Subject: Driverless reach truck for our pallet warehouses

We run pallet warehouses and want to move goods at night without drivers. We need a battery-driven, driverless reach truck that works with high racks. We expect to take 120 a year.

It carries plastic pallets 1,200 wide, 1,000 deep and 150 mm high, entered from the wide side. It must lift 1,600 kg, with its centre 600 mm ahead of the fork face, up to 4.2 m. At its full fork height of 6,360 mm it must carry 1,400 kg. Forks must hang on an ISO 2328 class 2A carriage, and stability must meet the 4 % slope of ISO 22915-3 with the load extended. Stored pallets can stand 50 mm off to either side, and the truck should correct for that without driving again.

Our aisles are 3,200 mm wide, including 200 mm of working clearance. Gates allow a truck 1,400 mm wide. Doors and a mezzanine leave 3,300 mm of headroom, and under the mezzanine it must still serve a beam at 1,600 mm. The floor there allows 4,000 kg for the truck without load. Floors are level, dry and indoors.

We need 1.6 m/s of travel and 0.2 m/s of loaded lifting, with six hours of work per charge. It should charge itself at stations beside the route. A mechanic must be able to change the battery without a crane. People walk in the same aisles, so it must detect them and stop.

We aim for a purchase price below €95,000, and don't want to pay for large tools at this volume.

**Design reasoning**

## What the aisle and the load ask

Positions run forward from the body's rear face. The load axle stands at 1,580 mm. With the mast drawn back the load centre is at 1,900, only 320 mm ahead of that axle. Extended it is at 2,500, so the tipping moment of 1,600 kg is 1,600 × 9.81 × 0.92 = 14.4 kN·m. That is the greatest tipping moment, and it occurs only while a load is picked up or placed.

The pallet is wider than the gap between the legs. It is picked up ahead of them, raised until its underside clears their 247 mm, then drawn back above them.

| Option, at the brief's limits | Result | Verdict |
|---|---|---|
| Fixed mast ahead of the wheels, same wheelbase | Pallet corner turns at 1,473 mm; aisle 1,712 + 1,473 + 200 = 3,385 mm | Too wide |
| Fixed mast, legs outside the pallet | 1,200 + 2 × 168 = 1,536 mm wide | Misses the gate |
| Mast that travels 600 mm between low legs | Pallet corner turns at 957 mm; aisle 2,869 mm | Chosen |
| Two-stage mast in 3,300 mm | About 2,400 mm of stroke, doubled, plus 60 = 4,860 mm | Too low |
| Three-stage mast with free lift | 60 + 2,300 + 2 × 2,000 = 6,360 mm | Chosen |

The single drive wheel steers 90° each way. This puts the turning centre on the load axle, and gives the 1,712 mm outer radius.

## Lifting under a mezzanine

The carriage must rise before the mast grows. A central ram lifts it through chains at 2 to 1. Two side rams then raise the middle stage, and chains take the inner stage up twice as far.

One oil line feeds all three rams, so pressure sets their order. I estimate 275 kg for the carriage with forks and 270 kg for each moving stage.

- Free lift: 2 × (1,600 + 275) × 9.81 / 3,848 mm² = 9.6 MPa, plus 0.1 for the ram's own weight.
- Main lift: (270 + 2 × 2,145) × 9.81 / 3,181 mm² = 14.1 MPa.

The free lift therefore moves first. Empty, the order is the same, at about 1.5 against 4.2 MPa.

The rails are S355 channels, 143 × 50 × 16. They hold 110 mm rollers with 1 mm of play. The load's 12.7 kN·m about the mast, shared by two rails of 116,000 mm³ section modulus, bends them with 55 MPa. Shims set the side play to 0.2 mm a stage, because play adds up at the forks.

## What each axis needs and gets

Hydraulic forces are at 160 bar; the relief valve opens at 175.

| Axis | Needed | Available |
|---|---|---|
| Traction | 5,100 kg at 2 % rolling resistance and 0.3 m/s²: 2.5 kN | 590 N·m / 0.1715 m = 3.4 kN |
| Steering, standing | 0.6 × 21 kN × 0.136 / 4 = 430 N·m, estimated | 450 N·m rated, 900 peak |
| Reach | About 2,830 kg at 2 % rolling and 4 % slope: 1.7 kN | 18 kN, pulling |
| Main lift | 44.7 kN | 50.9 kN |
| Free lift, at the carriage | 18.4 kN | 30.7 kN |
| Fork tilt | 1,600 × 9.81 × 0.685 = 10.8 kN·m | 15 kN·m |
| Side shift | Friction of 0.15 on shaft and pad: 7.7 kN | 15 kN |

The traction motor stands still on a plate above the steered gearbox, so its cables don't twist. A 40:1 servo reducer and a 20-tooth pinion on a 110-tooth ring turn the gearbox. The four-point slewing bearing and the wheel bearings are bought complete.

Four rollers carry the reach carriage. With the rated load, each front one bears about 26 kN, so it runs on a renewable strip of 450 HB steel. The mast is fitted between the carriage's cheeks with shims. Four 20 mm dowels carry its moment, and the bolts clamp.

The forks tilt and shift on one 60 mm shaft. Its ends reach past the fork frame's uprights at full shift.

The forks are 1,000 mm long and end 25 mm short of a seated pallet's far side. Forks of 1,150 mm would project 125 mm beyond it, and where the rack lacks that free depth, their tips could push the pallet behind off its beam.

## Steel for 120 trucks a year

The price aim rules out large moulds and casting patterns for the frame. Laser-cut plate, flame-cut ballast and sawn bar need no dedicated tool. Tools are kept for pieces whose shape earns them.

| Pieces | Material | Process and what it asks |
|---|---|---|
| Chassis plates, reach carriage, fork uprights | S355 | Laser or flame cut, some bent, welded; precise seats finished after welding |
| Mast rails and tracks | S355 | Sawn channel, drilled; 143 and 153 mm aren't standard widths, so a mill that has rolls for them must be found, or rails and rollers matched to a stocked profile |
| Counterweights | S235 | Flame-cut flat stacks |
| Arch and bumper | S235 | Laser cut, bent, welded |
| Rear cover, doors | DC01 | Laser cut; the cover has open bends |
| Top cover, console | ABS | Vacuum formed, with 5° draft |
| Oil tank | HDPE | Rotational moulding, rounded edges |
| Head pads, 960 a year | Acetal | Injection moulded, pegs cored out |
| Lift rods, tilt shaft | Hardened shaft steel, chromed | Sawn from ground bar |
| Chain sheaves, ring gear | C45 | Turned or cut, then hardened |
| Glands, thrust caps | Phosphor bronze | Turned |
| Electrical panel | Aluminium 5052-H32 | Laser cut, tapped |

Motors, gearbox, pump, valves, short cylinders, rollers, chains, forks, battery and sensors are catalogue kinds of part.

## Energy, oil and moving lines

The 48 V, 300 Ah battery holds 14.4 kWh. At an assumed average of 2.2 kW that is 6.5 hours, if all of it can be used. Six hours take 13.2 kWh, or 92 %. Charging contacts sit in the left side.

The pump gives 27 l/min. Through two 45 mm rods this raises the forks at 0.28 m/s; through the 70 mm free-lift rod it gives 0.23 m/s.

Pump, valve block and reach cylinder are fixed to the chassis and joined by steel pipe. Three hoses and two cables hang in a U beside the mast; the two sides of the U move from 200 to 800 mm apart. Two hoses and a hybrid cable continue over plastic sheaves to the carriage. Rupture valves sit in the cylinder feet.

## Seeing people

A scanner sits in the rear bumper and one in each leg tip. The tip scanners stand out far enough to look back along the flanks. A contact edge backs them up low on the bumper. A stop removes motor torque, opens the contactors, sets the brake and shuts the valves.

## Building and reaching it again

1. Weld the frames, finish the seats and paint.
2. Fit the load wheels, then bring in the drive unit, tank, pump and panel from the rear.
3. Roll in the battery.
4. Join outer stage and reach carriage, nest the other stages, and roll the mast into the legs.
5. Fit forks, backrest, arch and covers; fill, bleed and calibrate.

The rear cover comes off with six screws. The battery rolls out to the left onto a trolley once its plug, bolts and chocks are removed.

## Check against the brief

| Target | Verdict |
|---|---|
| 1,600 kg to 4.2 m, 1,400 kg at the top | Lift force met; load test to be done |
| Fork height 6,360 mm | Met |
| 4 % stability | To be tested; estimated tipping slopes are 5.3 % at 4.2 m and 4.7 % at full height |
| ISO 2328 class 2A | Met: 407 mm over the bars, and 36 + 40 = 76 mm from the forks' underside up to them |
| 50 mm side correction | Met: 60 mm each way |
| 3,200 mm aisle | Met: 2,869 mm, or 2,907 at full side shift |
| 1,400 mm gate | Met: 1,251 mm over scanner shelf and sensor tab, 1,311 at full shift |
| 3,300 mm headroom | Met: 2,945 mm lowered |
| 1,600 mm beam under the mezzanine | Met: a pallet on the beam puts the forks at 1,715 mm and the backrest's top at 2,860, with the mast still 2,945 |
| 4,000 kg | To be weighed; estimate 3,200 kg, while the drawn parts add up nearer 3,500 |
| 1.6 m/s travel, 0.2 m/s lift | Met by calculation: 1.8 and 0.23 m/s |
| Six hours | Not shown: 6.5 by calculation, with the battery run flat. Usable charge and average draw must be worked out, then tested; if they fall short, the battery must grow |
| Charging itself | Contacts provided; docking to be tested |
| Battery change without a crane | Met on the truck: 450 kg on four rollers for 300 kg each; a trolley that takes the battery at 318 mm must still be chosen |
| Detecting people | To be tested: the loaded stopping distance must fit the scanners' 5 m field |
| €95,000 | Not costed; plate work, few tools and bought units serve it, but parts and hours must be priced before release |

These weak spots stay open:

- The stability margin is narrow at full height, so the controller weighs every load and limits lift and reach. If the tilt test falls short of 4 %, the counterweights must grow.
- The forks can still move about 4 mm at full height through play; placing pallets with that is to be tested.
- Steering at a standstill runs close to rated torque, on an assumed friction. The peak covers short turns, but the servo's heating must be worked out; if it runs too hot, a larger one is needed.
- Tilted fully down, the fork frame's foot has 9 mm of clearance, of which play and load may use 5.7. The rest must be measured under load; if the foot touches, the downward tilt must be cut.

design.py (build123d, millimetres) builds the pieces and their assembly, and ends with product, the parts list, where each made piece names the folder of its shop programs. Its other words: bodies: what moves as one, the first standing still; joins: how the copies of a body hold; joints: a tree, each at 0 in the pose drawn; stops: copies that meet at the end of a range; loops: pins that close a linkage; couples: gears, screws, belts and cables; rolls: how it runs on the floor; cables: drawn only; order: each copy with the way it comes from, and how far; show: about six seconds of the product at work; along: threaded on before the wire is fixed; yearly: how many are made in a year; spec: the ratings, loads, sizes and flows of such a product; drives: what moves each axis; tools: tool points with their payload; tolerances: datums, sizes and fits that matter, by piece. Part 1 of 6:

FILE: design.py
"""Driverless reach truck for high racks: three-stage mast, forks to 6360 mm; 1600 kg at 600 mm up to 4.2 m, and 1400 kg at full height.

+y points to the fork tips; y = 0 is the crown of the yellow cover. Plates of a weldment are drawn in that weldment's frame:
the chassis, the drive unit (on the steering axis), the mast (on the rails' middle, lowered) or the carriage (at the forks' top).
"""

import functools
import math

from build123d import *


# ---------------------------------------------------------------- chassis
HALF, WALL, BELLY = 525, 15, 50
REAR = [(-HALF, 149), (-HALF, 70, 60), (-300, 0, 60), (300, 0, 60), (HALF, 70, 60), (HALF, 149)]  # plan of cover and skirt
INSIDE = HALF - WALL
BULK_Y, BULK_T = 470, 20
BAY_Y = BULK_Y + BULK_T
FRONT_Y, FRONT_T = 830, 8
SKIRT_TOP, SKIRT_DIP = 415, [(50, 387), (170, 415)]
SIDE_Y, DECK_Z, DECK_T = 150, 1400, 10
BODY_TOP = DECK_Z + DECK_T
BATTERY_Z, FLOOR_T, BATTERY_Y, BATTERY_H = 310, 20, 660, 780  # the floor's top, and the battery's middle and height
BATTERY_ROLLERS, ROLLER_SCREWS, CHOCK_T = [(x, BATTERY_Y) for x in (440, 150, -150, -440)], [(0, -117), (0, 117)], 8  # it rolls out to the left, onto a changing trolley
PLUG_AT = (350, BATTERY_Y, 675)  # in a step of the battery, behind the right door
DOOR_T, DOOR_Y, DOOR_OPEN = 3, (488, 821), 120  # both doors open by hand, the right one to the battery's plug
HINGE_AT, HINGE_Z, HINGE_LEAF, HINGE_HOLES = (HALF + 8, 829), (450, 1010), (45, 50), [(36, -14), (36, 14)]
FRAME_SCREWS, DOOR_SCREWS = ([(HINGE_AT[1] + way * u, z + v) for z in HINGE_Z for u, v in HINGE_HOLES] for way in (1, -1))
LATCH_TIP, LATCH_TRAVEL = 48, 12  # the bolt lies 8 mm behind the side plate
HANDLE, HANDLE_SIZE, BLANKS = (550, 1045), (50, 104), [(524, 1294), (269, 1165)]  # BLANKS: spare threads, shut by screws
SIDE_STOP, TOP_STOP = (285, 1349), (372, 185)
STOP_SEAT, STOP_PLATE_T = 56, 3  # a 22 mm stop button clamps 6 mm at most, so it sits in a thin plate
STOP_NOTCH = (36, 26)  # in shelf and top cover, round the side stops
CONTACTS, CONTACT_SCREWS = (300, 830), [(u, v) for u in (-72, 72) for v in (-52, 52)]  # charging contacts, left side
RIB_X, RIB_T, RIB_TOP = 235, 25, 470
WEIGHT_T, BELLY_T, PAD, PAD_H = 80, 60, (440, 160), 35  # counterweights and anti-tip pads
STACK_Z, RIGHT_WEIGHT_T, LEFT_WEIGHT_T, WEIGHT_WAY = 200, 150, 200, (420, 125)  # the weights above them leave a way for pad bolt and scanner lead
COVER_POST_Y, COVER_SCREW_Z = 135, (480, 880, 1280)
SHELF_Z, SHELF_T, PILLARS = 1334, 6, [(x, y) for y in (185, 425) for x in (470, -470)]
LEG_X, LEG_T, LEG_LOW, LEG_TOP, LEG_TIP = 557, 12, 45, 247, 1885
ROLLER_BORE, ROLLER_D, ROLLER_W, ROLLER_PLAY = 50, 110, 32, 1  # yoke track roller NUTR 50110, and its play between the flanges
RAIL_H, RAIL_T, RAIL_GAP = 50, 16, 4  # channel of rails and tracks
RAIL_W = ROLLER_D + ROLLER_PLAY + 2 * RAIL_T
TRACK_X, STRIP_T = 389, 10
TRACK_W = RAIL_W + STRIP_T
TRACK_MID = LEG_TOP - LEG_T - TRACK_W / 2
TRACK_Z = TRACK_MID + STRIP_T / 2  # the reach rollers' axis
BUMPER = [(-LEG_X, BULK_Y), (-LEG_X, -35, 150), (-250, -100, 600), (250, -100, 600), (LEG_X, -35, 150), (LEG_X, BULK_Y)]
BUMPER_LOW, BUMPER_TOP, BUMPER_T, FASCIA_T = 115, 265, 6, 4
SLOT_X, SLOT_Z = 400, (140, 243)  # the rear scanner looks out through it
EDGE_Z, EDGE_REAR, EDGE_SIDE = 128, (-150, 150), (200, 420)
# The tip scanners stand out of the legs far enough to look back along both flanks.
REAR_SCANNER, TIP_SCANNER, SCANNER_SCREWS = (0, -48), (LEG_X + 3, 1775), [(-25, -25), (25, 25), (25, -25), (-25, 25)]
NOSE_Z, NOSE_T, NOSE_SCREWS, STRIP_SCREW = TRACK_MID - TRACK_W / 2, 4, [(406, 1740), (406, 1840)], (406, 520)
AXLE_Y, LOAD_WHEEL, LOAD_WIDTH = 1580, 230, 100
WHEEL_X, HUB_D, WHEEL_BEARING, AXLE_HEAD, AXLE_SEAT = 492, 165, (40, 80, 56), 50, 7
TRACK_TOOLING = [(y, 0) for y in (-900, -80, 80)]  # holes that hold a track while its axle seat is milled

# ---------------------------------------------------------------- covers, console and arch
COVER_T, COVER_TOP, NOTCH = 2, 1355, (278, 1126)
GRIPS, VENTS = [(-153, 1061), (153, 1061)], [(x, z) for x in (-102, 0, 102) for z in (446, 468, 490, 512)]
LID = [(-507, 467, 30), (-507, 72, 55), (-294, 6, 30), (-294, 100, 8), (294, 100, 8), (294, 6, 30), (507, 72, 55), (507, 467, 30)]
LID_Z, LID_H, SHELL_T, DRAFT = 1341, 79, 3, 5
POD_W, POD_H, POD_DEPTH, POD_GAP, POD_LEAN, POD_AT = 560, 324, 66, 1, 5, (0, 75, 1283)
POD_FACE, POD_T = POD_DEPTH + 0.1, 6  # the formed face, at its highest, and the plate behind it
POD_SCREWS = [(u, v) for u in (-248, 248) for v in (-130, 130)]
SCREEN, SCREEN_W, SCREEN_H = (-75, 3), 260, 158
SCREEN_SCREWS, POD_WAYS = [(u, v) for u in (-110, 110) for v in (-35, 35)], [(SCREEN[0], -27), (172, -33)]
BUTTONS, BUTTON_HOLE = [(140, 90), (205, 90), (140, 22), (205, 22), (172, -38)], 22.5
ARCH_Z, ARCH_TOP, ARCH_W, ARCH_T = BODY_TOP + 10, 1985, 50, 3
ARCH_LINE = [(480, ARCH_Z), (480, 1650, 500), (385, 1945, 120), (385, ARCH_TOP)]
ARCH_REAR, ARCH_FRONT, ARCH_HEEL, TRUSS_Y, TRUSS_T = 480, 665, 810, 600, 20
ARCH_SCREWS, ARCH_DUCT, LINER_WAY_Z = [(x, y) for x in (412, 493) for y in (500, 790)], (455, 560), 1500
LAMP, LAMP_SCREWS, LASER_SCREWS = (362, 578), [(0, -65), (0, 65)], [(u, v) for u in (-32, 32) for v in (-32, 32)]
PLATFORM_Z, PLATFORM_T, LASER_Y, POST_X = 1975, 8, 610, 180
ROOF_X, ROOF_Y, ROOF_Z, ANTENNA = 352, (350, 750), 2187, (300, 540)

# ---------------------------------------------------------------- drive unit
STEER_Y, DRIVE_WHEEL, DRIVE_WIDTH = 230, 343, 136
HUB_Z, IDLER_X, HELICAL_RATIO, BEVEL_RATIO = DRIVE_WHEEL / 2, 105, 2.7, 7.4
MODULE, RING_TEETH, PINION_TEETH, BACKLASH = 3, 110, 20, 0.2
PINION_X = MODULE * (RING_TEETH + PINION_TEETH) / 2
RING_Z, RING_T, PILOT = 408, 25, 100
PLATE_T = 25
PLATE_TOP = RIB_TOP + PLATE_T
PLATE_BOLTS = [(x, y) for x in (RIB_X + RIB_T / 2, -RIB_X - RIB_T / 2) for y in (-160, -100, 100, 160)]
SLEW_OUTER, SLEW_INNER, MOTOR_CIRCLE, SERVO_CIRCLE, WHEEL_CIRCLE, BRAKE_CIRCLE = 285, 205, 280, 130, 125, 150
SLEW_BORE, SLEW_D, SLEW_GROOVES, GEAR_SPIGOT, REGISTER = 170, 320, (236, 244), 169.7, 3  # both rings are centred in grooves of this depth
SERVO_NOSE, PINION_BORE, PINION_HUB, PINION_H, PINION_RECESS, WASHER_ROOM = (60, 40), 25, 46, 45, 9, 34
MOTOR_H, BRAKE_H = 305, 65

# ---------------------------------------------------------------- hydraulics and electrics
PUMP, PUMP_CIRCLE, PUMP_SHELF_Z, PUMP_SCREWS = (390, 310), 260, 482, [(-36, -36), (36, 36)]
TANK, TANK_SIZE, TANK_Z, TANK_WALL, TANK_R = (-386, 325), (200, 290, 480), 242, 5, 25
TANK_PORTS, STRAP_Z = [(-30, -72), (26, -68), (-8, 22)], (360, 600)  # filler, suction, return
TANK_HOLES, LID_HOLES, STUD_PITCH = (36, 50, 64), (30, 33, 60), 2  # filler and suction pipe screw into a steel lid, and the filter is bolted to it
TANK_LID, TANK_LID_T, GASKET_T, GASKET_SQUEEZE = (-73, 73, -118, 80, 11), 8, 6, 2  # closed-cell NBR sponge: 2.2 kN squeeze it by a third
LID_SCREWS, INSERT = [*((u, v) for u in (-62, 62) for v in (-107, -48, 10, 69)), (0, -107), (0, 69)], (10, 12)  # closed brass inserts, pressed hot into bosses; the lid seats on their heads
INSERT_HEAD, LID_SCREW_ROOM, LID_WASHER_T = 14, 9.5, 3  # the moulded bosses stray by 2.5 over the lid's diagonal
FILTER_CIRCLE, FILTER_EAR, FILTER_SEAL, FILTER_INLET, SUCTION_DIP, SUCTION_TAIL = 88, 12, 1.2, (52, 36), 360, 25
VALVES, VALVE_PORTS, MAST_PORTS, VALVE_SCREWS = (390, 980), (-60, -20, 20), (-48, 25, 83), [(u, v) for u in (-90, 90) for v in (-30, 30)]
# Pressure hoses to SAE 100R17, 210 bar (DN12 bends to R90, DN10 to R65); the DN5 are thermoplastic mast hoses to 100R18, which bend to R25.
# Pump, valve block and reach cylinder stand fast on the chassis, and are joined by steel pipes 15 x 1.5 and 12 x 1.5.
SUCTION_D, RETURN_D, LIFT_D, BRANCH_D, HOSE_D = 34, 23, 20, 17, 10  # hoses, outside: DN25, DN16, DN12, DN10 and DN5
LIFT_R, BRANCH_R, PUMP_PIPE_D, REACH_D = 90, 65, 15, 12
SOLENOIDS, RETURN_PORT, LIFT_HOSE_Z = range(-91, 92, 26), (-27, 150), 1185
SUCTION_CLAMP, SUCTION_OFF, SUCTION_WAY, GAUGE_PORT = (120, 640), 34, (415, 392), (-75, 40)
PANEL, PANEL_T, PANEL_SCREWS = (-495, 255, 885, 1310), 8, [(x, z) for x in (-483, 243) for z in (897, 1298)]
PANEL_Y = BULK_Y - PANEL_T
UNITS = {  # width, height and depth of each boxed unit
    "Traction inverter": (165, 230, 95), "Pump inverter": (165, 230, 95), "Steering inverter": (125, 180, 55), "Main contactor": (60, 110, 70), "Main fuse": (36, 120, 35),
    "Fuse box": (120, 64, 35), "Navigation computer": (190, 150, 65), "Safety controller": (110, 130, 90), "DC converter": (130, 110, 50), "Draw-wire encoder": (60, 90, 55),
    "Safety relay": (36, 110, 70), "Pallet camera": (40, 90, 35), "Pallet switch": (50, 64, 36), "Inclinometer": (50, 56, 20), "Rack camera": (40, 140, 170), "Load sensor": (50, 80, 32),
    "Line contactor": (60, 110, 70), "Precharge unit": (60, 100, 45), "Charge contactor": (60, 110, 75), "Charge fuse": (36, 100, 35), "Key relay": (40, 76, 45), "Horn": (60, 96, 45),
    "Fork hub": (50, 220, 34)}
ON_PANEL = {"Traction inverter": (-90, 1015), "Pump inverter": (130, 1015), "Steering inverter": (-265, 1000), "Main contactor": (-385, 1000), "Line contactor": (-458, 1000),
            "Fuse box": (-420, 1102), "Navigation computer": (-365, 1220), "Safety controller": (-195, 1220), "DC converter": (-55, 1220), "Safety relay": (32, 1220)}
ON_WALL = {"Main fuse": (345, 1240), "Charge contactor": (265, 1240), "Charge fuse": (180, 1240), "Key relay": (215, 1120), "Precharge unit": (215, 1000), "Horn": (190, 890)}  # inside the left side plate
BOARD, BOARD_SIZE, BOARD_HOLES, BOARD_GAP = (135, 1225), (160, 100, 1.6), [(u, v) for u in (-74, 74) for v in (-44, 44)], 10
BOARD_PLUGS = {"board supply": (-68, 26), "board inputs": (6, 40), "board outputs": (-46, -40), "board check": (-42, 35)}
CHANNELS, CHANNEL_PITCH = 8, 15
FAN, FAN_SCREWS = (-385, 815), [(u, v) for u in (-52.5, 52.5) for v in (-52.5, 52.5)]
POWER_WAY, SIGNAL_WAY, HOSE_WAY_Z, LOOP_WAY, RIB_WAY = (330, 1250), (440, 1280), 1165, (-450, 1200), (145, 165)
REACH_WAY, WIRE_WAY, LEG_WAY, BUMPER_WAY = (-200, 165), (70, 217), (465, 170), (110, 190)
WAY_D, TRUNK_D, LOOP_D, PUMP_WAY = 40, 70, 90, (VALVES[0] + VALVE_PORTS[2], 440)  # holes for grommets
BATTERY_BOLTS = [(x, BATTERY_Y + y) for x in (493, -493) for y in (-100, 100)]
LOOP_LANES = ((-26, LIFT_D), (-9, HOSE_D), (3, HOSE_D), (15, HOSE_D), (25, 5))  # three hoses and two cables hang in a U beside the mast
LOOP_OFF, LOOP_R, LOOP_LOW, LOOP_CLAMP_Z, LOOP_SCREWS = 45, 100, 420, 1090, (-44, 36)

# ---------------------------------------------------------------- reach and mast
MAST_Y, MAST_TOP = 1090, 2900
REACH, STAGE_LIFT, FREE_LIFT, FORKS_LOW, STEP = 600, 2000, 2300, 60, 650
FORK_Z = FORKS_LOW + FREE_LIFT + 2 * STEP
FACE = RAIL_W / 2
OUTER_X = 365
MIDDLE_X, INNER_X, CHEEK_X = (OUTER_X - k * (RAIL_H + RAIL_GAP) for k in (1, 2, 3))
OUTER_Z, MIDDLE_Z, INNER_Z, INNER_TOP, RAIL_STOP_T = 230, 240, 100, 2930, 15
SHOULDER, STUB_HOLE, STUB_TAIL, STUB_SEAT, SHIM_T = 2, 40, 10, 26, 0.8  # shims under rollers and head pads set each stage's side play to 0.2
THRUST_D, THRUST_T, THRUST_SPIGOT, THRUST_SINK = 62, 3, 6, 1  # a greased bronze cap clamps each roller and takes the side thrust on the next web
HEAD_PAD, HEAD_PAD_Z, PEG, PEG_PLACES = (14, 100, 3), MAST_TOP - 80, (6.5, 8), (-25, 25)  # on both flange tips at the head of a rail
HEAD_PADS = [(side * (FACE - RAIL_T / 2), HEAD_PAD_Z) for side in (1, -1)]
STAGE_ROLLERS, REACH_ROLLERS = (300, 840), (-520, 10)
CHEEK_T, MAST_BOLTS = 20, [(y, z) for y in (-30, 30) for z in (290, 440, 590)]
FIT_GAP, DOWEL, MAST_DOWELS = 2, (20, 35), [(0, 290), (0, 590)]  # weldments go together with this gap a side, which shims fill; dowels carry the mast's moment, 32 kN each
REACH_X, REACH_CHEEK_T = OUTER_X + FIT_GAP, CHEEK_T - FIT_GAP
REACH_RAM, REACH_ROD_Y, REACH_SCREWS = (-310, 165), 905, [(u, v) for u in (-38, 38) for v in (-38, 38)]
COUPLER_L, COUPLER_STUD, COUPLER_THREAD, COUPLER_HEAD, COUPLER_FLOAT = 65, 19, 24, (23, 35), 1.5  # the barrel is bolted fast, so the rod's end floats on the carriage
REACH_LUG_Y = REACH_ROD_Y + COUPLER_L
REACH_WIRE, LIFT_WIRE, FREE_WIRE = (0, 217), (220, -185), (-122, 110)
MANIFOLD_Y, MANIFOLD, MANIFOLD_SCREWS, FERRULE = -222, (110, 60, 40), [(-42, -18), (42, 18)], 55
RISER, BRANCH_RISER_Y = (20, -233), -210  # both hoses come straight down onto it
TRACK_STOP_Y = MAST_Y + REACH_ROLLERS[1] + REACH + 68
BAND_T, BAND_REAR, TOP_BAND_Z, WAIST_Z, WAIST_PLATE_Z, WAIST_TOP = 15, -290, 2700, 2310, 2320, 2380
LOW_BAND_Z, MIDDLE_BANDS, INNER_TIES, TIE_T, TIE_H = 1450, (300, 2250), (100, 1340, 2810), 20, 120
HEAD_T, HEAD_REAR, BRACKET_T = 60, -187, 25
HOSE_TIE_Z, LOW_CLAMP_Z, CLAMP_PITCH = 530, 80, 15
MAST_LANES, MAST_CLAMP_SCREWS = ((-28, HOSE_D), (-8, BRANCH_D), (12, HOSE_D), (28, HOSE_D)), (-42, 42)  # cable, free-lift hose and two auxiliary hoses
LOOP_BRACKET_Y = FRONT_Y + 2 * (LOOP_OFF + LOOP_R) - MAST_Y
SIDE_RAM, SIDE_TAIL = (322, -140), [(-22, -78), (22, -78)]
# The lift cylinders are displacement rams: oil stands on both sides of the piston, which only guides and stops the rod, and the seal runs on the chromed rod.
SIDE = dict(rod=45, bore=55, tube=70, stroke=STAGE_LIFT, half=42, screws=32, thread=8, sleeve=16, piston_thread=16, pilot=25)  # the side cylinders
CENTRE = dict(rod=70, bore=85, tube=95, stroke=FREE_LIFT // 2, half=58, screws=44, thread=12, sleeve=22, piston_thread=20, pilot=32)  # the free lift, which rises first
FOOT_H, SPIGOT, PISTON_H, PISTON_BOSS, GLAND_IN, GLAND_OUT, CAP_T, FLANGE_T = 50, 8, 40, 4, 47, 24, 25, 25
PORT_Z, ROOT_FACE, ROOT_GAP = 20, 1, 3  # the foot's 45 degree weld groove (ISO 9692-1) goes through the tube's wall, and its spigot backs the root
PILOT_H, PILOT_SEAT, PILOT_PLAY, GUIDE_PLAY = 7, 9, 0.02, 0.1  # the piston's spigot centres it in a ground seat in the rod's end
SEAT_OVER, SEAT_DEPTH, SEAT_CHAMFER, LEAD_IN, BLEED_Z = 1, 36, 1, (0.5, 2), 41  # the gland's honed seat in the tube's mouth, and the rod's ground lead-in
SEAL_GROOVE, O_GROOVE, O_RING, WIPER_H = (4, 5, 12), (2.1, -12, -8.4), 2.62, 7  # depth, start and end of each groove
PISTON_PLAY, GUIDE, GUIDE_T, OIL_WAY, ELBOW = 0.9, (15, 25), 1.5, 9, 17  # only the guide tape touches the drawn tube
CENTRE_Z, RAM_AXIS_Z, SHEAVE_Y, HEAD_BASE = 140, 1630, -160, 65
CHAIN_X, CHAIN_D, PITCH_R, HOSE_X, ANCHOR_H = 80, 16, 50, (108, 108 + CLAMP_PITCH), 75
SHEAVE_W, SHEAVE_BEARING, AXLE_D, AXLE_END = 34, (35, 72, 27), 40, 135
SHEAVE_LIP, SHEAVE_ROOT, SHEAVE_SEAT = 4, PITCH_R - CHAIN_D / 2, SHEAVE_BEARING[1] / 2 + 0.015  # an H7 seat; retaining compound holds the ring
KEEPER_Z, CHAIN_KEEPER_SCREWS = 64, [(20, 0), (-20, 0)]
BEARING_X = CHAIN_X - SHEAVE_W / 2 + SHEAVE_LIP
MAST_AXIS_Z, MAIN_AXLE_END = MAST_TOP - HEAD_T - HEAD_BASE, BEARING_X + SHEAVE_BEARING[2] - 0.5
HANGER_X, HANGER_T, HANGER_FRONT, HOSE_PIN, CLAMP_OFF = 40, 20, -110, 25, 17.5
HOSE_R = (-FACE - TIE_T - BAND_REAR - BAND_T) / 2 - CLAMP_OFF
HOSE_AXIS = (BAND_REAR + BAND_T + CLAMP_OFF + HOSE_R, MAST_AXIS_Z - 108)

# ---------------------------------------------------------------- carriage and forks
CARRIAGE_ROLLERS, CARRIAGE_FRONT, ANCHOR_Z, CROSS_Z = (110, 490), 78, 200, (225, 440)
SHAFT, SHAFT_D, SHAFT_L, EYE, BUSH_D = (125, 545), 60, 730, 50, 70  # tilt and side-shift shaft
TILT, SHIFT = (-2, 4), 60
ARM_MID, ARM_T, TILT_PIN, TILT_SCREWS = 158, 25, (108, 150), [(y, z) for y in (-45, 40) for z in (120, 180)]
ARM_X = ARM_MID - ARM_T / 2
TILT_BLOCK, TILT_PIN_D, CLEVIS_W, CLEVIS_GAP, TILT_HALF = (24, 25), 16, 45, ARM_T + 3, 39
TILT_STROKE = [(SHAFT[1] - TILT_PIN[1]) * math.sin(math.radians(a)) + (TILT_PIN[0] - SHAFT[0]) * (math.cos(math.radians(a)) - 1) for a in TILT]
SHIFT_RAM, UPRIGHT_X, UPRIGHT_T, UPRIGHT_WAYS, KEEPER_X = (142, 258), 266, 35, [(112, 110), (112, 370)], 40
SHIFT_PLAY = 0.5  # at each end of the shift rod, which only pushes on the uprights and so takes no side load
THRUST_Y, THRUST_Z, PAD_SCREWS = 105, 86, [(-100, 0), (100, 0)]
BAR_Y, BAR_T, BAR_H, BAR_X, BAR_LOW, BAR_SPAN, LIP, LIP_ANGLE, LIP_ROOT = 140, 30, 100, 362, 36, 407, (16, 13), 20, 2  # ISO 2328 class 2A
LIP_SLOPE = math.tan(math.radians(LIP_ANGLE))
LIP_CORNER = (BAR_T - LIP[0] - LIP[1] * LIP_SLOPE, BAR_H / 2 - LIP[1])
LOW_BAR_X, POST_T, POST_CRANK = 305, 10, (205, 305)  # what goes down between the legs clears them at full side shift
BAR_Z = (BAR_LOW + BAR_SPAN - BAR_H / 2, BAR_LOW + BAR_H / 2)
BAR_SCREWS = [[(BAR_Y + BAR_T / 2, z + v) for v in (-25, 25)] for z in BAR_Z]
FORK_L, FORK_W, FORK_T, FORK_X, HOOK_H = 1000, 100, 40, 250, 28  # the tips end 25 short of a seated pallet's far side
LOCK_Y, LOCK_NOTCH, FORK_PLACES, LEAD_GROOVE, TIP_Z, TIP_LOCK = 162, (10, 9), (200, FORK_X), 6, -12, FORK_L - 25
FORK_FACE = BAR_Y + BAR_T + FORK_T
REST_Y, REST_X, REST_LOW, REST_TOP, REST_D, REST_R, REST_BARS = 185, 510, 600, 1132, 25, 60, (-260, -87, 87, 260)
RACK_CAMERA, LOAD_SENSOR, TAB_T = (186, 420), (-600, 650), 6
PALLET_CAMERA, PALLET_SWITCH = (104, -18), (0, 10)  # the camera looks through a seated pallet's pocket, the switch at its deck
BOX_X, BOX_Y, BOX_H, BOX_SCREWS = 142, 37, 60, [(-30, -18), (-10, -15)]  # diverter valve and junction box
FEED_PORTS, SHIFT_PORTS, CROSS_PORTS = [(-30, 1), (-13, 15)], [(9, 15), (31, 15)], [(9, -9), (31, -9)]  # on the diverter's top, 22 apart
TILT_PORTS, TILT_PORT_Y, HOSE_END = [(5, 43), (27, 43)], -48, 32  # on its back, over the right tilt cylinder's
TILT_VALVE = (16, 16)  # the counterbalance cartridge that holds the tilt, between the diverter's spool and the cylinders
FORK_HUB, HUB_SOCKETS, SOCKET_H = (0, 111), (-75, -40, 40, 75), 12  # four sockets above and four below
PALLET, CARTON, CARTONS = (1200, 1000, 150), (540, 400, 290), [(x, y) for x in (300, -300) for y in (-260, 280)]
PALLET_DECK, PALLET_Y = 35, FORK_FACE + 525

PITCH = {3: 0.5, 4: 0.7, 5: 0.8, 6: 1, 8: 1.25, 10: 1.5, 12: 1.75, 14: 2, 16: 2, 20: 2.5, 24: 3}
CLEAR = {3: 3.4, 4: 4.5, 5: 5.5, 6: 6.6, 8: 9, 10: 11, 12: 13.5, 14: 15.5, 16: 17.5, 20: 22}
WAY = {"x": Vector(1, 0, 0), "y": Vector(0, 1, 0), "z": Vector(0, 0, 1)}
CUT = Mode.SUBTRACT
SIDES = (1, -1)


# ---------------------------------------------------------------- features
def plane(axis, at):
    """The sketch plane square to an axis. Its points are (y, z), (x, z) or (x, y)."""
    return {"x": Plane.YZ.offset(at), "y": Plane.XZ.offset(-at), "z": Plane.XY.offset(at)}[axis]


def outline(points):
    """A sketch through corners (u, v) or (u, v, radius)."""
    corners, runs = [Vector(*p[:2]) for p in points], []
    for k, (corner, point) in enumerate(zip(corners, points)):
        back, on = (corners[k - 1] - corner).normalized(), (corners[(k + 1) % len(points)] - corner).normalized()
        radius, half = point[2] if len(point) > 2 else 0, math.radians(back.get_angle(on)) / 2
        leg = radius / math.tan(half)
        runs.append([corner + back * leg, corner + (back + on).normalized() * (radius / math.sin(half) - radius), corner + on * leg] if radius else [corner])
    edges = []
    for run, after in zip(runs, runs[1:] + runs[:1]):
        edges += [Edge.make_three_point_arc(*run)] if len(run) > 1 else []
        edges += [Edge.make_line(run[-1], after[0])] if (after[0] - run[-1]).length > 1e-6 else []
    return Face(Wire(edges))


def rect(u0, u1, v0, v1, radius=0):
    return [(u0, v0, radius), (u1, v0, radius), (u1, v1, radius), (u0, v1, radius)]


def around(u, v, width, height, radius=0):
    return rect(u - width / 2, u + width / 2, v - height / 2, v + height / 2, radius)


def mirrored(half):
    """The right half of an outline, and its mirror image."""
    return [*half, *((-p[0], *p[1:]) for p in reversed(half))]


def pairs(*points):
    return [(side * u, v) for u, v in points for side in SIDES]


def grid(us, vs):
    return [(u, v) for u in us for v in vs]


def circle_of(diameter, count, start=0, centre=(0, 0)):
    angles = [math.radians(start + 360 * k / count) for k in range(count)]
    return [(centre[0] + diameter / 2 * math.cos(a), centre[1] + diameter / 2 * math.sin(a)) for a in angles]


def beside(line, by):
    """The line that runs parallel to an open line, so far to its left."""
    out = []
    for k, point in enumerate(line):
        ways = [(Vector(*b[:2]) - Vector(*a[:2])).normalized() for a, b in zip(line[max(k - 1, 0):], line[max(k - 1, 0) + 1:k + 2])]
        left = [Vector(-w.Y, w.X) for w in ways]
        moved = Vector(*point[:2]) + (left[0] + left[-1]) * (by / (1 + left[0].dot(left[-1])))
        turn = math.copysign(1, ways[0].cross(ways[-1]).Z)
        out.append((moved.X, moved.Y, point[2] - turn * by if len(point) > 2 and point[2] else 0))
    return out


def bent(line, thickness):
    """The section of a bent sheet that has one face on the line and its metal to the left."""
    return [*line, *reversed(beside(line, thickness))]


def prism(axis, start, end, points, mode=Mode.ADD):
    extrude(plane(axis, start) * outline(points), end - start, dir=WAY[axis], mode=mode)


def block(x0, x1, y0, y1, z0, z1, radius=0, mode=Mode.ADD):
    prism("z", z0, z1, rect(x0, x1, y0, y1, radius), mode)


def discs(axis, start, end, centres, d, mode=Mode.ADD):
    extrude([plane(axis, start) * Pos(*c) * Face(Wire.make_circle(d / 2)) for c in centres], end - start, dir=WAY[axis], mode=mode)


def holes(axis, start, end, centres, d):
    discs(axis, start, end, centres, d, CUT)


def turned(profile, axis="z", centre=(0, 0), mode=Mode.ADD):
    """Revolves corners (radius, place along the axis) about an axis through centre."""
    origin = plane(axis, 0).from_local_coords((*centre, 0))
    across = WAY["y" if axis == "x" else "x"]
    revolve(Plane(origin, x_dir=across, z_dir=across.cross(WAY[axis])) * outline(profile), Axis(origin, WAY[axis]), mode=mode)


def drilled(axis, face, depth, centres, d):
    """Blind holes from a face, with the drill's point; a negative depth goes against the axis."""
    floor = face + depth
    for centre in centres:
        turned([(0, face), (d / 2, face), (d / 2, floor), (0, floor + math.copysign(0.3 * d, depth))], axis, centre, CUT)


def tapped(axis, face, depth, centres, d, pitch=None):
    """Blind threads: the core is drilled two pitches deeper."""
    pitch = pitch or PITCH[d]
    holes(axis, face, face + depth, centres, d)
    drilled(axis, face, depth + math.copysign(2 * pitch, depth), centres, round(d - pitch + 0.001, 1))


def moved(points, centre):
    return [(u + centre[0], v + centre[1]) for u, v in points]


def both_sides(points):
    """The points on the right, then their mirror images."""
    return [(side * u, v) for side in SIDES for u, v in points]


def inset(points, by):
    return beside([points[-1], *points, points[0]], by)[1:-1]


def hexagon(across_flats):
    return circle_of(across_flats / math.cos(math.pi / 6), 6)


def ring(bore, outside, start, end):
    return rect(bore / 2, outside / 2, start, end)


def unit_holes(name, centre=(0, 0)):
    """A boxed unit has a hole in each corner of its flange; a narrow one has two."""
    width, height, _ = UNITS[name]
    return moved(grid((8 - width / 2, width / 2 - 8) if width > 60 else (0,), (8 - height / 2, height / 2 - 8)), centre)


def lying_holes(name, centre):
    """The same, for a unit that is turned through a right angle."""
    return moved([(v, u) for u, v in unit_holes(name)], centre)


def teeth(count):
    """Involute spur teeth of 20 degrees, with one tooth on +x."""
    pitch, pressure = MODULE * count / 2, math.radians(20)
    base, root, tip = pitch * math.cos(pressure), pitch - 1.25 * MODULE, pitch + MODULE
    involute = lambda r: math.tan(math.acos(base / r)) - math.acos(base / r)
    half = lambda r: (math.pi * MODULE / 2 - BACKLASH) / (2 * pitch) + involute(pitch) - involute(max(r, base))
    at = lambda r, angle: Vector(r * math.cos(angle), r * math.sin(angle))
    radii, edges = [max(root, base) + (tip - max(root, base)) * k / 2 for k in range(3)], []
    for k in range(count):
        middle, step = 2 * math.pi * k / count, 2 * math.pi / count
        for side in SIDES:
            edges.append(Edge.make_three_point_arc(*(at(r, middle + side * half(r)) for r in radii)))
            edges += [Edge.make_line(at(root, middle + side * half(root)), at(base, middle + side * half(root)))] if root < base else []
        edges.append(Edge.make_three_point_arc(*(at(tip, middle + side * half(tip)) for side in (-1, 0, 1))))
        edges.append(Edge.make_three_point_arc(at(root, middle + half(root)), at(root, middle + step / 2), at(root, middle + step - half(root))))
    return Face(Wire.combine(edges)[0])


def dome(plan, height, edge, wall=0):
    """The body of a vacuum-formed shell; with wall, the room inside it."""
    with BuildPart() as p:
        prism("z", 0, height - wall, inset(plan, wall))
        draft(p.faces().filter_by(lambda face: abs(face.normal_at().Z) < 0.5), Plane.XY, DRAFT)
        fillet(p.edges().group_by(Axis.Z)[-1], edge - wall)
    return p.part


def tube_length(size):
    return SPIGOT + PISTON_H + size["stroke"] + GLAND_IN


SKIRT = [(-HALF, BULK_Y), *REAR[1:-1], (HALF, BULK_Y)]
SLOT_Y = BUMPER[3][1] + (SLOT_X - BUMPER[3][0]) * (BUMPER[4][1] - BUMPER[3][1]) / (BUMPER[4][0] - BUMPER[3][0])
SLOT = [(-SLOT_X, SLOT_Y), *BUMPER[2:4], (SLOT_X, SLOT_Y)]
POD = around(0, 0, POD_W, POD_H, 30)
POD_PLANE = Plane(POD_AT, x_dir=(1, 0, 0), z_dir=(0, -math.cos(math.radians(POD_LEAN)), math.sin(math.radians(POD_LEAN))))
STRAP_SCREWS = [(TANK[0] + side * (TANK_SIZE[0] / 2 + 16), z) for z in STRAP_Z for side in SIDES]
FILTER_SCREWS, TANK_LID_Z = circle_of(FILTER_CIRCLE, 2, 45), TANK_Z + TANK_SIZE[2] + GASKET_T - GASKET_SQUEEZE
KEEPER_SCREWS = [(TANK[0] + side * 35, TANK_Z + TANK_SIZE[2] + 20) for side in SIDES]
SERVO_SCREWS, PINION_Z = circle_of(SERVO_CIRCLE, 4, 45), RING_Z - 1 - PLATE_TOP
SERVO_END = PINION_Z + PINION_RECESS + 0.5
SIDE_TOP = OUTER_Z + FOOT_H + tube_length(SIDE)
CENTRE_TOP = CENTRE_Z + FOOT_H + tube_length(CENTRE)
CENTRE_SCREWS = pairs((25, CENTRE_TOP - FLANGE_T / 2))
BULKHEAD_WAYS = [REACH_WAY, WIRE_WAY, *pairs(LEG_WAY), *((VALVES[0] + u, HOSE_WAY_Z) for u in MAST_PORTS[1:])]
TRUNK_WAYS = [POWER_WAY, SIGNAL_WAY, (VALVES[0] + MAST_PORTS[0], HOSE_WAY_Z)]
CLAMPS = {"Lift hose clamp": (MAST_LANES, CLAMP_OFF, MAST_CLAMP_SCREWS), "Hose clamp": (grid((CLAMP_PITCH, 2 * CLAMP_PITCH), (HOSE_D,)), FACE - PITCH_R, (0,)),
          "Loop clamp": (LOOP_LANES, LOOP_OFF, LOOP_SCREWS), "Suction clamp": (((0, SUCTION_D),), SUCTION_OFF, (26, -26))}  # lanes, stand-off and screws
RAM_CLAMP_X, SUCTION_SCREWS = HOSE_X[0] - CLAMP_PITCH, moved(grid(CLAMPS["Suction clamp"][2], (0,)), SUCTION_CLAMP)
LOOP_HOLES = grid([LOOP_WAY[0] + u for u in LOOP_SCREWS], (LOOP_CLAMP_Z,))
ROLLER_SEATS = {"outer stage": (REACH_X + REACH_CHEEK_T, grid(REACH_ROLLERS, (TRACK_Z,))), "middle stage": (MIDDLE_X, grid((0,), STAGE_ROLLERS)),
                "inner stage": (INNER_X, grid((0,), STAGE_ROLLERS)), "carriage": (CHEEK_X, grid((0,), CARRIAGE_ROLLERS))}
WALL_SCREWS, HUB_SCREWS = [hole for name, centre in ON_WALL.items() for hole in unit_holes(name, centre)], lying_holes("Fork hub", FORK_HUB)
FREE_WIRE_SCREWS = lying_holes("Draw-wire encoder", FREE_WIRE)
PALLET_SENSOR_SCREWS = lying_holes("Pallet camera", PALLET_CAMERA) + lying_holes("Pallet switch", PALLET_SWITCH)
WEIGHT_REAR = [(RIB_X + RIB_T, 18), (296, 18), (INSIDE - 2, 84, 45)]


# ---------------------------------------------------------------- chassis
def make_bulkhead():
    with BuildPart() as p:
        prism("y", BULK_Y, BAY_Y, mirrored([(LEG_X, BELLY), (LEG_X, BUMPER_TOP), (HALF, BUMPER_TOP), (HALF, SKIRT_TOP), (INSIDE, SKIRT_TOP), (INSIDE, DECK_Z)]))
        for centres, d in (([REACH_RAM], 64), ([FAN], 112), (TRUNK_WAYS, TRUNK_D), (BULKHEAD_WAYS, WAY_D), (moved(REACH_SCREWS, REACH_RAM), 12),
                           (PANEL_SCREWS + moved(VALVE_SCREWS, VALVES), 8), (STRAP_SCREWS + KEEPER_SCREWS + SUCTION_SCREWS, 6), (unit_holes("Draw-wire encoder", REACH_WIRE), 5), (moved(FAN_SCREWS, FAN), 4)):
            holes("y", BULK_Y, BAY_Y, centres, d)
    return p.part


def make_skirt():
    with BuildPart() as p:
        prism("z", BELLY, SKIRT_TOP, bent(SKIRT, WALL))
        prism("y", 0, WALL, mirrored(SKIRT_DIP), CUT)
        holes("y", 0, WALL, [BUMPER_WAY], WAY_D)
    return p.part


def make_right_side_plate():
    with BuildPart() as p:
        prism("x", 0, WALL, [(SIDE_Y, SKIRT_TOP), (BAY_Y, SKIRT_TOP), (BAY_Y, LEG_TOP), (970, LEG_TOP), (915, 760, 300), (915, BODY_TOP, 70), (SIDE_Y, BODY_TOP, 25)])
        prism("x", 0, WALL, rect(510, 810, BATTERY_Z, 1130, 10), CUT)  # the battery's way out
        holes("x", 0, WALL, FRAME_SCREWS, 6)
        holes("x", 0, WALL, BLANKS, 10)
        holes("x", 0, WALL, [SIDE_STOP], STOP_SEAT)
    return p.part


def make_left_side_plate():
    with BuildPart() as p:
        add(make_right_side_plate())
        holes("x", 0, WALL, [CONTACTS], 70)
        holes("x", 0, WALL, moved(CONTACT_SCREWS, CONTACTS), 6)
        tapped("x", WALL, -9, WALL_SCREWS, 5)
    return p.part


def make_stop_plate():
    with BuildPart() as p:
        turned(ring(BUTTON_HOLE, STOP_SEAT - 0.4, -STOP_PLATE_T, 0))
    return p.part


def make_battery_floor():
    with BuildPart() as p:
        block(-INSIDE, INSIDE, BAY_Y, FRONT_Y - FRONT_T, 0, FLOOR_T)
        holes("z", 0, FLOOR_T, BATTERY_BOLTS, 10)
        for centre in BATTERY_ROLLERS:
            prism("z", 0, FLOOR_T, around(*centre, 47, 217, 3), CUT)
            holes("z", 0, FLOOR_T, moved(ROLLER_SCREWS, centre), 6)
    return p.part


def make_battery_chock():
    with BuildPart() as p:
        block(-12.5, 12.5, -120, 120, 0, CHOCK_T)
        holes("z", 0, CHOCK_T, [(0, y - BATTERY_Y) for _, y in BATTERY_BOLTS[:2]], CLEAR[10])
    return p.part


def make_front_wall():
    with BuildPart() as p:
        prism("y", 0, FRONT_T, rect(-INSIDE, INSIDE, BATTERY_Z - FLOOR_T, DECK_Z))
        holes("y", 0, FRONT_T, [LOOP_WAY], LOOP_D)
        holes("y", 0, FRONT_T, LOOP_HOLES, 6)
        for z in (1240, 1270, 1300):  # the cooling air's way out
            prism("y", 0, FRONT_T, around(0, z, 400, 10, 4), CUT)
    return p.part


def make_deck():
    with BuildPart() as p:
        block(-INSIDE, INSIDE, BULK_Y, FRONT_Y, 0, DECK_T)
        holes("z", 0, DECK_T, both_sides(ARCH_SCREWS), 8)
        holes("z", 0, DECK_T, pairs(ARCH_DUCT), WAY_D)
    return p.part


def make_drive_rib():
    with BuildPart() as p:
        prism("x", 0, RIB_T, rect(WALL, BULK_Y, BELLY, RIB_TOP))
        holes("x", 0, RIB_T, [SUCTION_WAY], TRUNK_D)
        holes("x", 0, RIB_T, [RIB_WAY], WAY_D)
        tapped("z", RIB_TOP, -26, [(RIB_T / 2, STEER_Y + y) for _, y in PLATE_BOLTS[:4]], 12)
    return p.part


def make_counterweight():
    with BuildPart() as p:
        prism("z", -WEIGHT_T / 2, WEIGHT_T / 2, [*WEIGHT_REAR, (INSIDE - 2, BULK_Y), (RIB_X + RIB_T, BULK_Y)])
        holes("z", -WEIGHT_T / 2, WEIGHT_T / 2, [PAD], CLEAR[16])
    return p.part


def make_middle_counterweight():
    (x, y), half, ram = WEIGHT_WAY, (STACK_Z - BELLY - WEIGHT_T) / 2, 38 - REACH_RAM[0]
    with BuildPart() as p:
        prism("z", -half, half, [*WEIGHT_REAR, (INSIDE - 2, y), (x, y, 10), (x, BULK_Y), (ram, BULK_Y), (ram, y - 15, 10), (RIB_X + RIB_T, y - 15)])
    return p.part


def make_right_counterweight():
    x, y = WEIGHT_WAY
    with BuildPart() as p:
        prism("z", 0, RIGHT_WEIGHT_T, [*WEIGHT_REAR, (INSIDE - 2, y), (x, y, 10), (x, y + 65, 10), (INSIDE - 2, y + 65), (INSIDE - 2, BULK_Y), (RIB_X + RIB_T, BULK_Y)])
    return p.part


def make_left_counterweight():
    (x, y), front = WEIGHT_WAY, TANK[1] - TANK_SIZE[1] / 2 - 10
    with BuildPart() as p:
        prism("z", 0, LEFT_WEIGHT_T, [(-u, *rest) for u, *rest in (*WEIGHT_REAR, (INSIDE - 2, y), (x, y, 10), (x, front), (RIB_X + RIB_T, front))])
    return p.part


def make_belly_plate():
    with BuildPart() as p:
        prism("z", BELLY, BELLY + BELLY_T, mirrored([(OUTER_X - 5, BAY_Y), (OUTER_X - 5, 900, 30)]))
    return p.part


def make_anti_tip_pad():
    with BuildPart() as p:
        turned([(0, -PAD_H), (35, -PAD_H), (40, 5 - PAD_H), (40, -1), (39, 0), (0, 0)])
        tapped("z", 0, -24, [(0, 0)], 16)
    return p.part


def make_pump_shelf():
    with BuildPart() as p:
        prism("z", -12, 0, [(270, 180, 20), (INSIDE, 180), (INSIDE, BULK_Y), (270, BULK_Y)])
        holes("z", -12, 0, [PUMP], 150)
        holes("z", -12, 0, circle_of(PUMP_CIRCLE, 4, 45, PUMP), 10)
        holes("z", -12, 0, [PUMP_WAY], WAY_D)
    return p.part


def make_tank_shelf():
    with BuildPart() as p:
        block(-INSIDE, -RIB_X - RIB_T, 195, BULK_Y, -12, 0)
    return p.part


def make_cover_post():
    with BuildPart() as p:
        block(-6, 6, 2 * COVER_POST_Y - SIDE_Y, SIDE_Y, SKIRT_TOP, SHELF_Z - 4)
        holes("x", -6, 6, grid((COVER_POST_Y,), COVER_SCREW_Z), 6)
    return p.part


def make_shelf_lug():
    with BuildPart() as p:
        block(-15, INSIDE - PILLARS[0][0], -15, 15, -12, 0)
        holes("z", -12, 0, [(0, 0)], 6)
    return p.part


def make_sill():
    with BuildPart() as p:
        block(-10, 10, 420, 800, -20, 0)
    return p.part


def make_right_leg():
    with BuildPart() as p:
        prism("y", BAY_Y, LEG_TIP, bent([(LEG_X, LEG_LOW), (LEG_X, LEG_TOP, 32), (TRACK_X, LEG_TOP)], LEG_T))
        holes("x", LEG_X - LEG_T, LEG_X, [(AXLE_Y, LOAD_WHEEL / 2)], AXLE_HEAD)
        prism("x", LEG_X - LEG_T, LEG_X, rect(1720, LEG_TIP + 20, NOSE_Z - NOSE_T - 3, 178, 10), CUT)
    return p.part


def make_left_leg():
    with BuildPart() as p:
        add(make_right_leg().mirror(Plane.YZ))
    return p.part


def channel(width=RAIL_W):
    return bent([(-width / 2, RAIL_H), (-width / 2, 0), (width / 2, 0), (width / 2, RAIL_H)], RAIL_T)


def make_left_track():
    axle = (AXLE_Y, LOAD_WHEEL / 2 - TRACK_MID)
    with BuildPart() as p:
        prism("y", BAY_Y, LEG_TIP, [(v, u) for u, v, *_ in channel(TRACK_W)])
        holes("x", 0, AXLE_SEAT, [axle], WHEEL_BEARING[0])  # flat-bottomed, which leaves 9 mm of web for the screw
        with Locations(plane("x", RAIL_T)), Locations(axle):
            CounterSinkHole(CLEAR[12] / 2, 1.12 * 12, RAIL_T, 90)
        holes("x", 0, RAIL_T, [(TRACK_STOP_Y, TRACK_Z - TRACK_MID)], 12)
        holes("x", 0, RAIL_T, moved(TRACK_TOOLING, axle), CLEAR[8])
        holes("z", -TRACK_W / 2, RAIL_T - TRACK_W / 2, [(TRACK_X + RAIL_H - x, y) for x, y in (STRIP_SCREW, *NOSE_SCREWS)], CLEAR[8])
    return p.part


def make_right_track():
    with BuildPart() as p:
        add(make_left_track().mirror(Plane.XY))
    return p.part


def make_wear_strip():
    half = (RAIL_H - RAIL_T) / 2
    with BuildPart() as p:  # the front reach rollers bear on it with 26 kN each; it can be renewed
        block(-half, half, BAY_Y + 10, LEG_TIP, 0, STRIP_T)
        holes("z", 0, STRIP_T, [(0, y) for _, y in (STRIP_SCREW, *NOSE_SCREWS)], 8)
    return p.part


def make_right_nose():
    inner, wall, outer, low = TRACK_X + RAIL_H + 4, LEG_X - LEG_T - 4, TIP_SCANNER[0] + 46, NOSE_Z - NOSE_T
    with BuildPart() as p:
        prism("x", inner, outer, bent([(1715, low), (LEG_TIP, low, 9), (LEG_TIP, 222)], NOSE_T))
        block(TRACK_X + 3, inner, 1715, 1860, low, NOSE_Z)
        prism("z", low, NOSE_Z, [(wall, 1715), (outer, 1715), (outer, 1745), (outer - 13, 1732), (wall, 1732)], CUT)
        prism("z", low, 222, [(outer, 1820), (outer, LEG_TIP), (LEG_X, LEG_TIP), (LEG_X, 1865)], CUT)  # the scanner's shelf tapers to a fender
        prism("y", LEG_TIP - NOSE_T, LEG_TIP, [(470, 130, 6), (outer, 130), (outer, 222), (wall, 222), (wall, 183), (470, 183, 6)], CUT)  # the scanner's view ahead
        holes("z", low, NOSE_Z, NOSE_SCREWS, CLEAR[8])
        holes("z", low, NOSE_Z, moved(SCANNER_SCREWS, TIP_SCANNER), CLEAR[5])
    return p.part


def make_left_nose():
    with BuildPart() as p:
        add(make_right_nose().mirror(Plane.YZ))
    return p.part


def make_bumper_ledge():
    with BuildPart() as p:
        prism("z", 0, BUMPER_T, [*BUMPER, *reversed(SKIRT)])
    return p.part


def make_bumper_sole():
    with BuildPart() as p:
        add(make_bumper_ledge())
        holes("z", 0, BUMPER_T, moved(SCANNER_SCREWS, REAR_SCANNER), CLEAR[5])
    return p.part


def make_bumper_fascia():
    with BuildPart() as p:
        prism("z", BUMPER_LOW + BUMPER_T, BUMPER_TOP - BUMPER_T, bent(BUMPER, FASCIA_T))
        prism("z", SLOT_Z[0], BUMPER_TOP, bent(beside(SLOT, -1), FASCIA_T + 2), CUT)
        holes("y", -101, -90, grid(EDGE_REAR, (EDGE_Z,)), 4)
        holes("x", -LEG_X, LEG_X, grid(EDGE_SIDE, (EDGE_Z,)), 4)
    return p.part


def make_bumper_lip():
    with BuildPart() as p:
        prism("z", SLOT_Z[1], BUMPER_TOP - BUMPER_T, bent(SLOT, FASCIA_T))
    return p.part


def make_load_hub():
    seat, width = WHEEL_BEARING[1] - 0.06, WHEEL_BEARING[2]
    end, rim = LOAD_WIDTH / 2 - 2, HUB_D / 2 - 0.03
    with BuildPart() as p:
        turned([(35, -end), (rim - 1, -end), (rim, 1 - end), (rim, end - 1), (rim - 1, end), (seat / 2 + 1, end), (seat / 2, end - 1), (seat / 2, -width / 2), (35, -width / 2)])
    return p.part


def make_load_axle():
    bore, _, width = WHEEL_BEARING
    end, head, shank, rim = TRACK_X + RAIL_H - WHEEL_X - AXLE_SEAT + 0.5, LEG_X - WHEEL_X, bore / 2 - 0.01, AXLE_HEAD / 2 - 0.03
    with BuildPart() as p:  # shank and head lie in seats of track and leg, which are finished in line after welding
        turned([(0, end), (shank - 0.5, end), (shank, end + 0.5), (shank, width / 2), (rim - 0.5, width / 2), (rim, width / 2 + 0.5), (rim, head - 1), (rim - 1, head), (0, head)])
        tapped("z", end, 25, [(0, 0)], 12)  # its screw clamps bearing and spacer against the track
        drilled("z", head, -8, pairs((15, 0)), 6.5)  # for a pin spanner
    return p.part

def make_axle_spacer():
    with BuildPart() as p:
        turned(ring(40.2, 50, TRACK_X + RAIL_H - WHEEL_X, -WHEEL_BEARING[2] / 2))
    return p.part


# ---------------------------------------------------------------- covers, console and arch
def make_rear_cover():
    half, low = NOTCH
    with BuildPart() as p:
        prism("z", SKIRT_DIP[0][1], COVER_TOP, bent(REAR, COVER_T))
        prism("y", -1, SIDE_Y, mirrored([*((x, z + 3) for x, z in SKIRT_DIP), (HALF + 1, SKIRT_TOP + 3), (HALF + 1, 0)]), CUT)
        prism("y", -1, SIDE_Y, mirrored([(half, low, 8), (half, 1332, 8), (310, 1334), (470, COVER_TOP), (470, COVER_TOP + 5)]), CUT)
        for centres, width, height in ((GRIPS, 76, 16), (VENTS, 88, 8)):
            for centre in centres:
                prism("y", 0, COVER_T, around(*centre, width, height, 3), CUT)
        holes("x", -HALF, HALF, grid((COVER_POST_Y,), COVER_SCREW_Z), CLEAR[6])
    return p.part


def make_battery_door():
    with BuildPart() as p:
        prism("x", -DOOR_T / 2, DOOR_T / 2, rect(*DOOR_Y, BATTERY_Z + 3, 1148, 10))
        holes("x", -DOOR_T / 2, DOOR_T / 2, DOOR_SCREWS, CLEAR[6])
        prism("x", -DOOR_T / 2, DOOR_T / 2, around(*HANDLE, *HANDLE_SIZE, 5), CUT)
    return p.part


def make_top_shelf():
    notch = POD_PLANE.from_local_coords((0, 0, -POD_T))
    back = notch.Y + (SHELF_Z + SHELF_T - notch.Z) * math.tan(math.radians(POD_LEAN))
    with BuildPart() as p:
        prism("z", 0, SHELF_T, mirrored([(286, back), (286, 5), (300, 5), (INSIDE - 1, 70, 55), (INSIDE - 1, BULK_Y - 1)]))
        block(-410, 410, 150, 430, 0, SHELF_T, 30, CUT)
        for centre in pairs((INSIDE, SIDE_STOP[0])):
            prism("z", 0, SHELF_T, around(*centre, 90, STOP_NOTCH[0], 5), CUT)
        holes("z", 0, SHELF_T, PILLARS, CLEAR[6])
    return p.part


def make_top_cover():
    with BuildPart() as p:
        add(dome(LID, LID_H, 20))
        add(dome(LID, LID_H, 20, SHELL_T), mode=CUT)
        prism("x", -HALF, HALF, around(SIDE_STOP[0], 0, STOP_NOTCH[0], 2 * STOP_NOTCH[1]), CUT)
        holes("z", LID_H - SHELL_T, LID_H, PILLARS, CLEAR[6])
        holes("z", LID_H - SHELL_T, LID_H, [TOP_STOP], BUTTON_HOLE)
    return p.part


def make_console():
    with BuildPart() as p:
        add(dome(POD, POD_DEPTH, 16))
        add(dome(POD, POD_DEPTH, 16, SHELL_T), mode=CUT)
        prism("z", POD_DEPTH - SHELL_T, POD_DEPTH, around(*SCREEN, SCREEN_W + 2, SCREEN_H + 2, 5), CUT)
        holes("z", POD_DEPTH - SHELL_T, POD_DEPTH, BUTTONS, BUTTON_HOLE)
        holes("z", POD_DEPTH - SHELL_T, POD_DEPTH, POD_SCREWS, CLEAR[6])
    return p.part


def make_console_plate():
    with BuildPart() as p:
        prism("z", -POD_T, 0, POD)
        holes("z", -POD_T, 0, POD_SCREWS, 6)
        holes("z", -POD_T, 0, moved(SCREEN_SCREWS, SCREEN), CLEAR[5])
        holes("z", -POD_T, 0, POD_WAYS, WAY_D)
    return p.part


def arch_skin(line):
    prism("y", ARCH_REAR, ARCH_HEEL, bent(line, ARCH_T))
    prism("x", 0, HALF, [(ARCH_REAR, ARCH_Z), (ARCH_HEEL, ARCH_Z), (ARCH_FRONT, ARCH_TOP), (ARCH_REAR, ARCH_TOP)], Mode.INTERSECT)


def make_right_arch_skin():
    with BuildPart() as p:
        arch_skin(ARCH_LINE)
    return p.part


def make_left_arch_skin():
    with BuildPart() as p:
        add(make_right_arch_skin().mirror(Plane.YZ))
    return p.part


def make_right_arch_liner():
    with BuildPart() as p:
        arch_skin(beside(ARCH_LINE, ARCH_W - ARCH_T))
        holes("x", 0, HALF, [(ARCH_DUCT[1], LINER_WAY_Z)], WAY_D)
    return p.part


def make_left_arch_liner():
    with BuildPart() as p:
        add(make_right_arch_liner().mirror(Plane.YZ))
    return p.part


def make_arch_web():
    with BuildPart() as p:
        prism("y", -ARCH_T / 2, ARCH_T / 2, bent(beside(ARCH_LINE, ARCH_T), ARCH_W - 2 * ARCH_T))
    return p.part


def make_arch_foot():
    with BuildPart() as p:
        block(400, 506, ARCH_REAR - 8, ARCH_HEEL + 8, -5, 5, 8)
        holes("z", -5, 5, ARCH_SCREWS, CLEAR[8])
        holes("z", -5, 5, [ARCH_DUCT], WAY_D)
    return p.part


def make_arch_cap():
    with BuildPart() as p:
        block(-32, 32, ARCH_REAR - LAMP[1] - 4, ARCH_FRONT - LAMP[1] + 6, 0, 6, 5)
        holes("z", 0, 6, LAMP_SCREWS, 5)
        holes("z", 0, 6, [(0, 0)], 18)
    return p.part


def make_arch_truss():
    x = ARCH_LINE[0][0] - ARCH_W
    with BuildPart() as p:
        prism("y", -TRUSS_T / 2, TRUSS_T / 2, mirrored([(x - 35, 1700, 150), (x - 35, 1450), (x, 1450), (x, 1565), (x - 15, 1650), (380, 1750), (175, PLATFORM_Z)]))
        prism("y", -TRUSS_T / 2, TRUSS_T / 2, mirrored([(310, 1765, 10), (150, 1935, 20)]), CUT)
    return p.part


def make_laser_platform():
    with BuildPart() as p:
        block(-200, 200, 530, 690, 0, PLATFORM_T, 20)
        holes("z", 0, PLATFORM_T, moved(LASER_SCREWS, (0, LASER_Y)), CLEAR[5])
    return p.part


def make_roof_post():
    with BuildPart() as p:
        block(-15, 15, -15, 15, PLATFORM_Z + PLATFORM_T, ROOF_Z - ARCH_T)
        block(-12, 12, -12, 12, PLATFORM_Z, ROOF_Z, mode=CUT)
        holes("y", -15, -12, [(0, PLATFORM_Z + 40)], 5.5)  # vent
    return p.part


def make_roof():
    rear, front = ROOF_Y
    with BuildPart() as p:
        prism("x", -ROOF_X, ROOF_X, bent([(front, ROOF_Z - 40), (front, ROOF_Z, 9), (rear, ROOF_Z, 9), (rear, ROOF_Z - 40)], ARCH_T))
        holes("z", ROOF_Z - ARCH_T, ROOF_Z, pairs(ANTENNA), CLEAR[6])
    return p.part
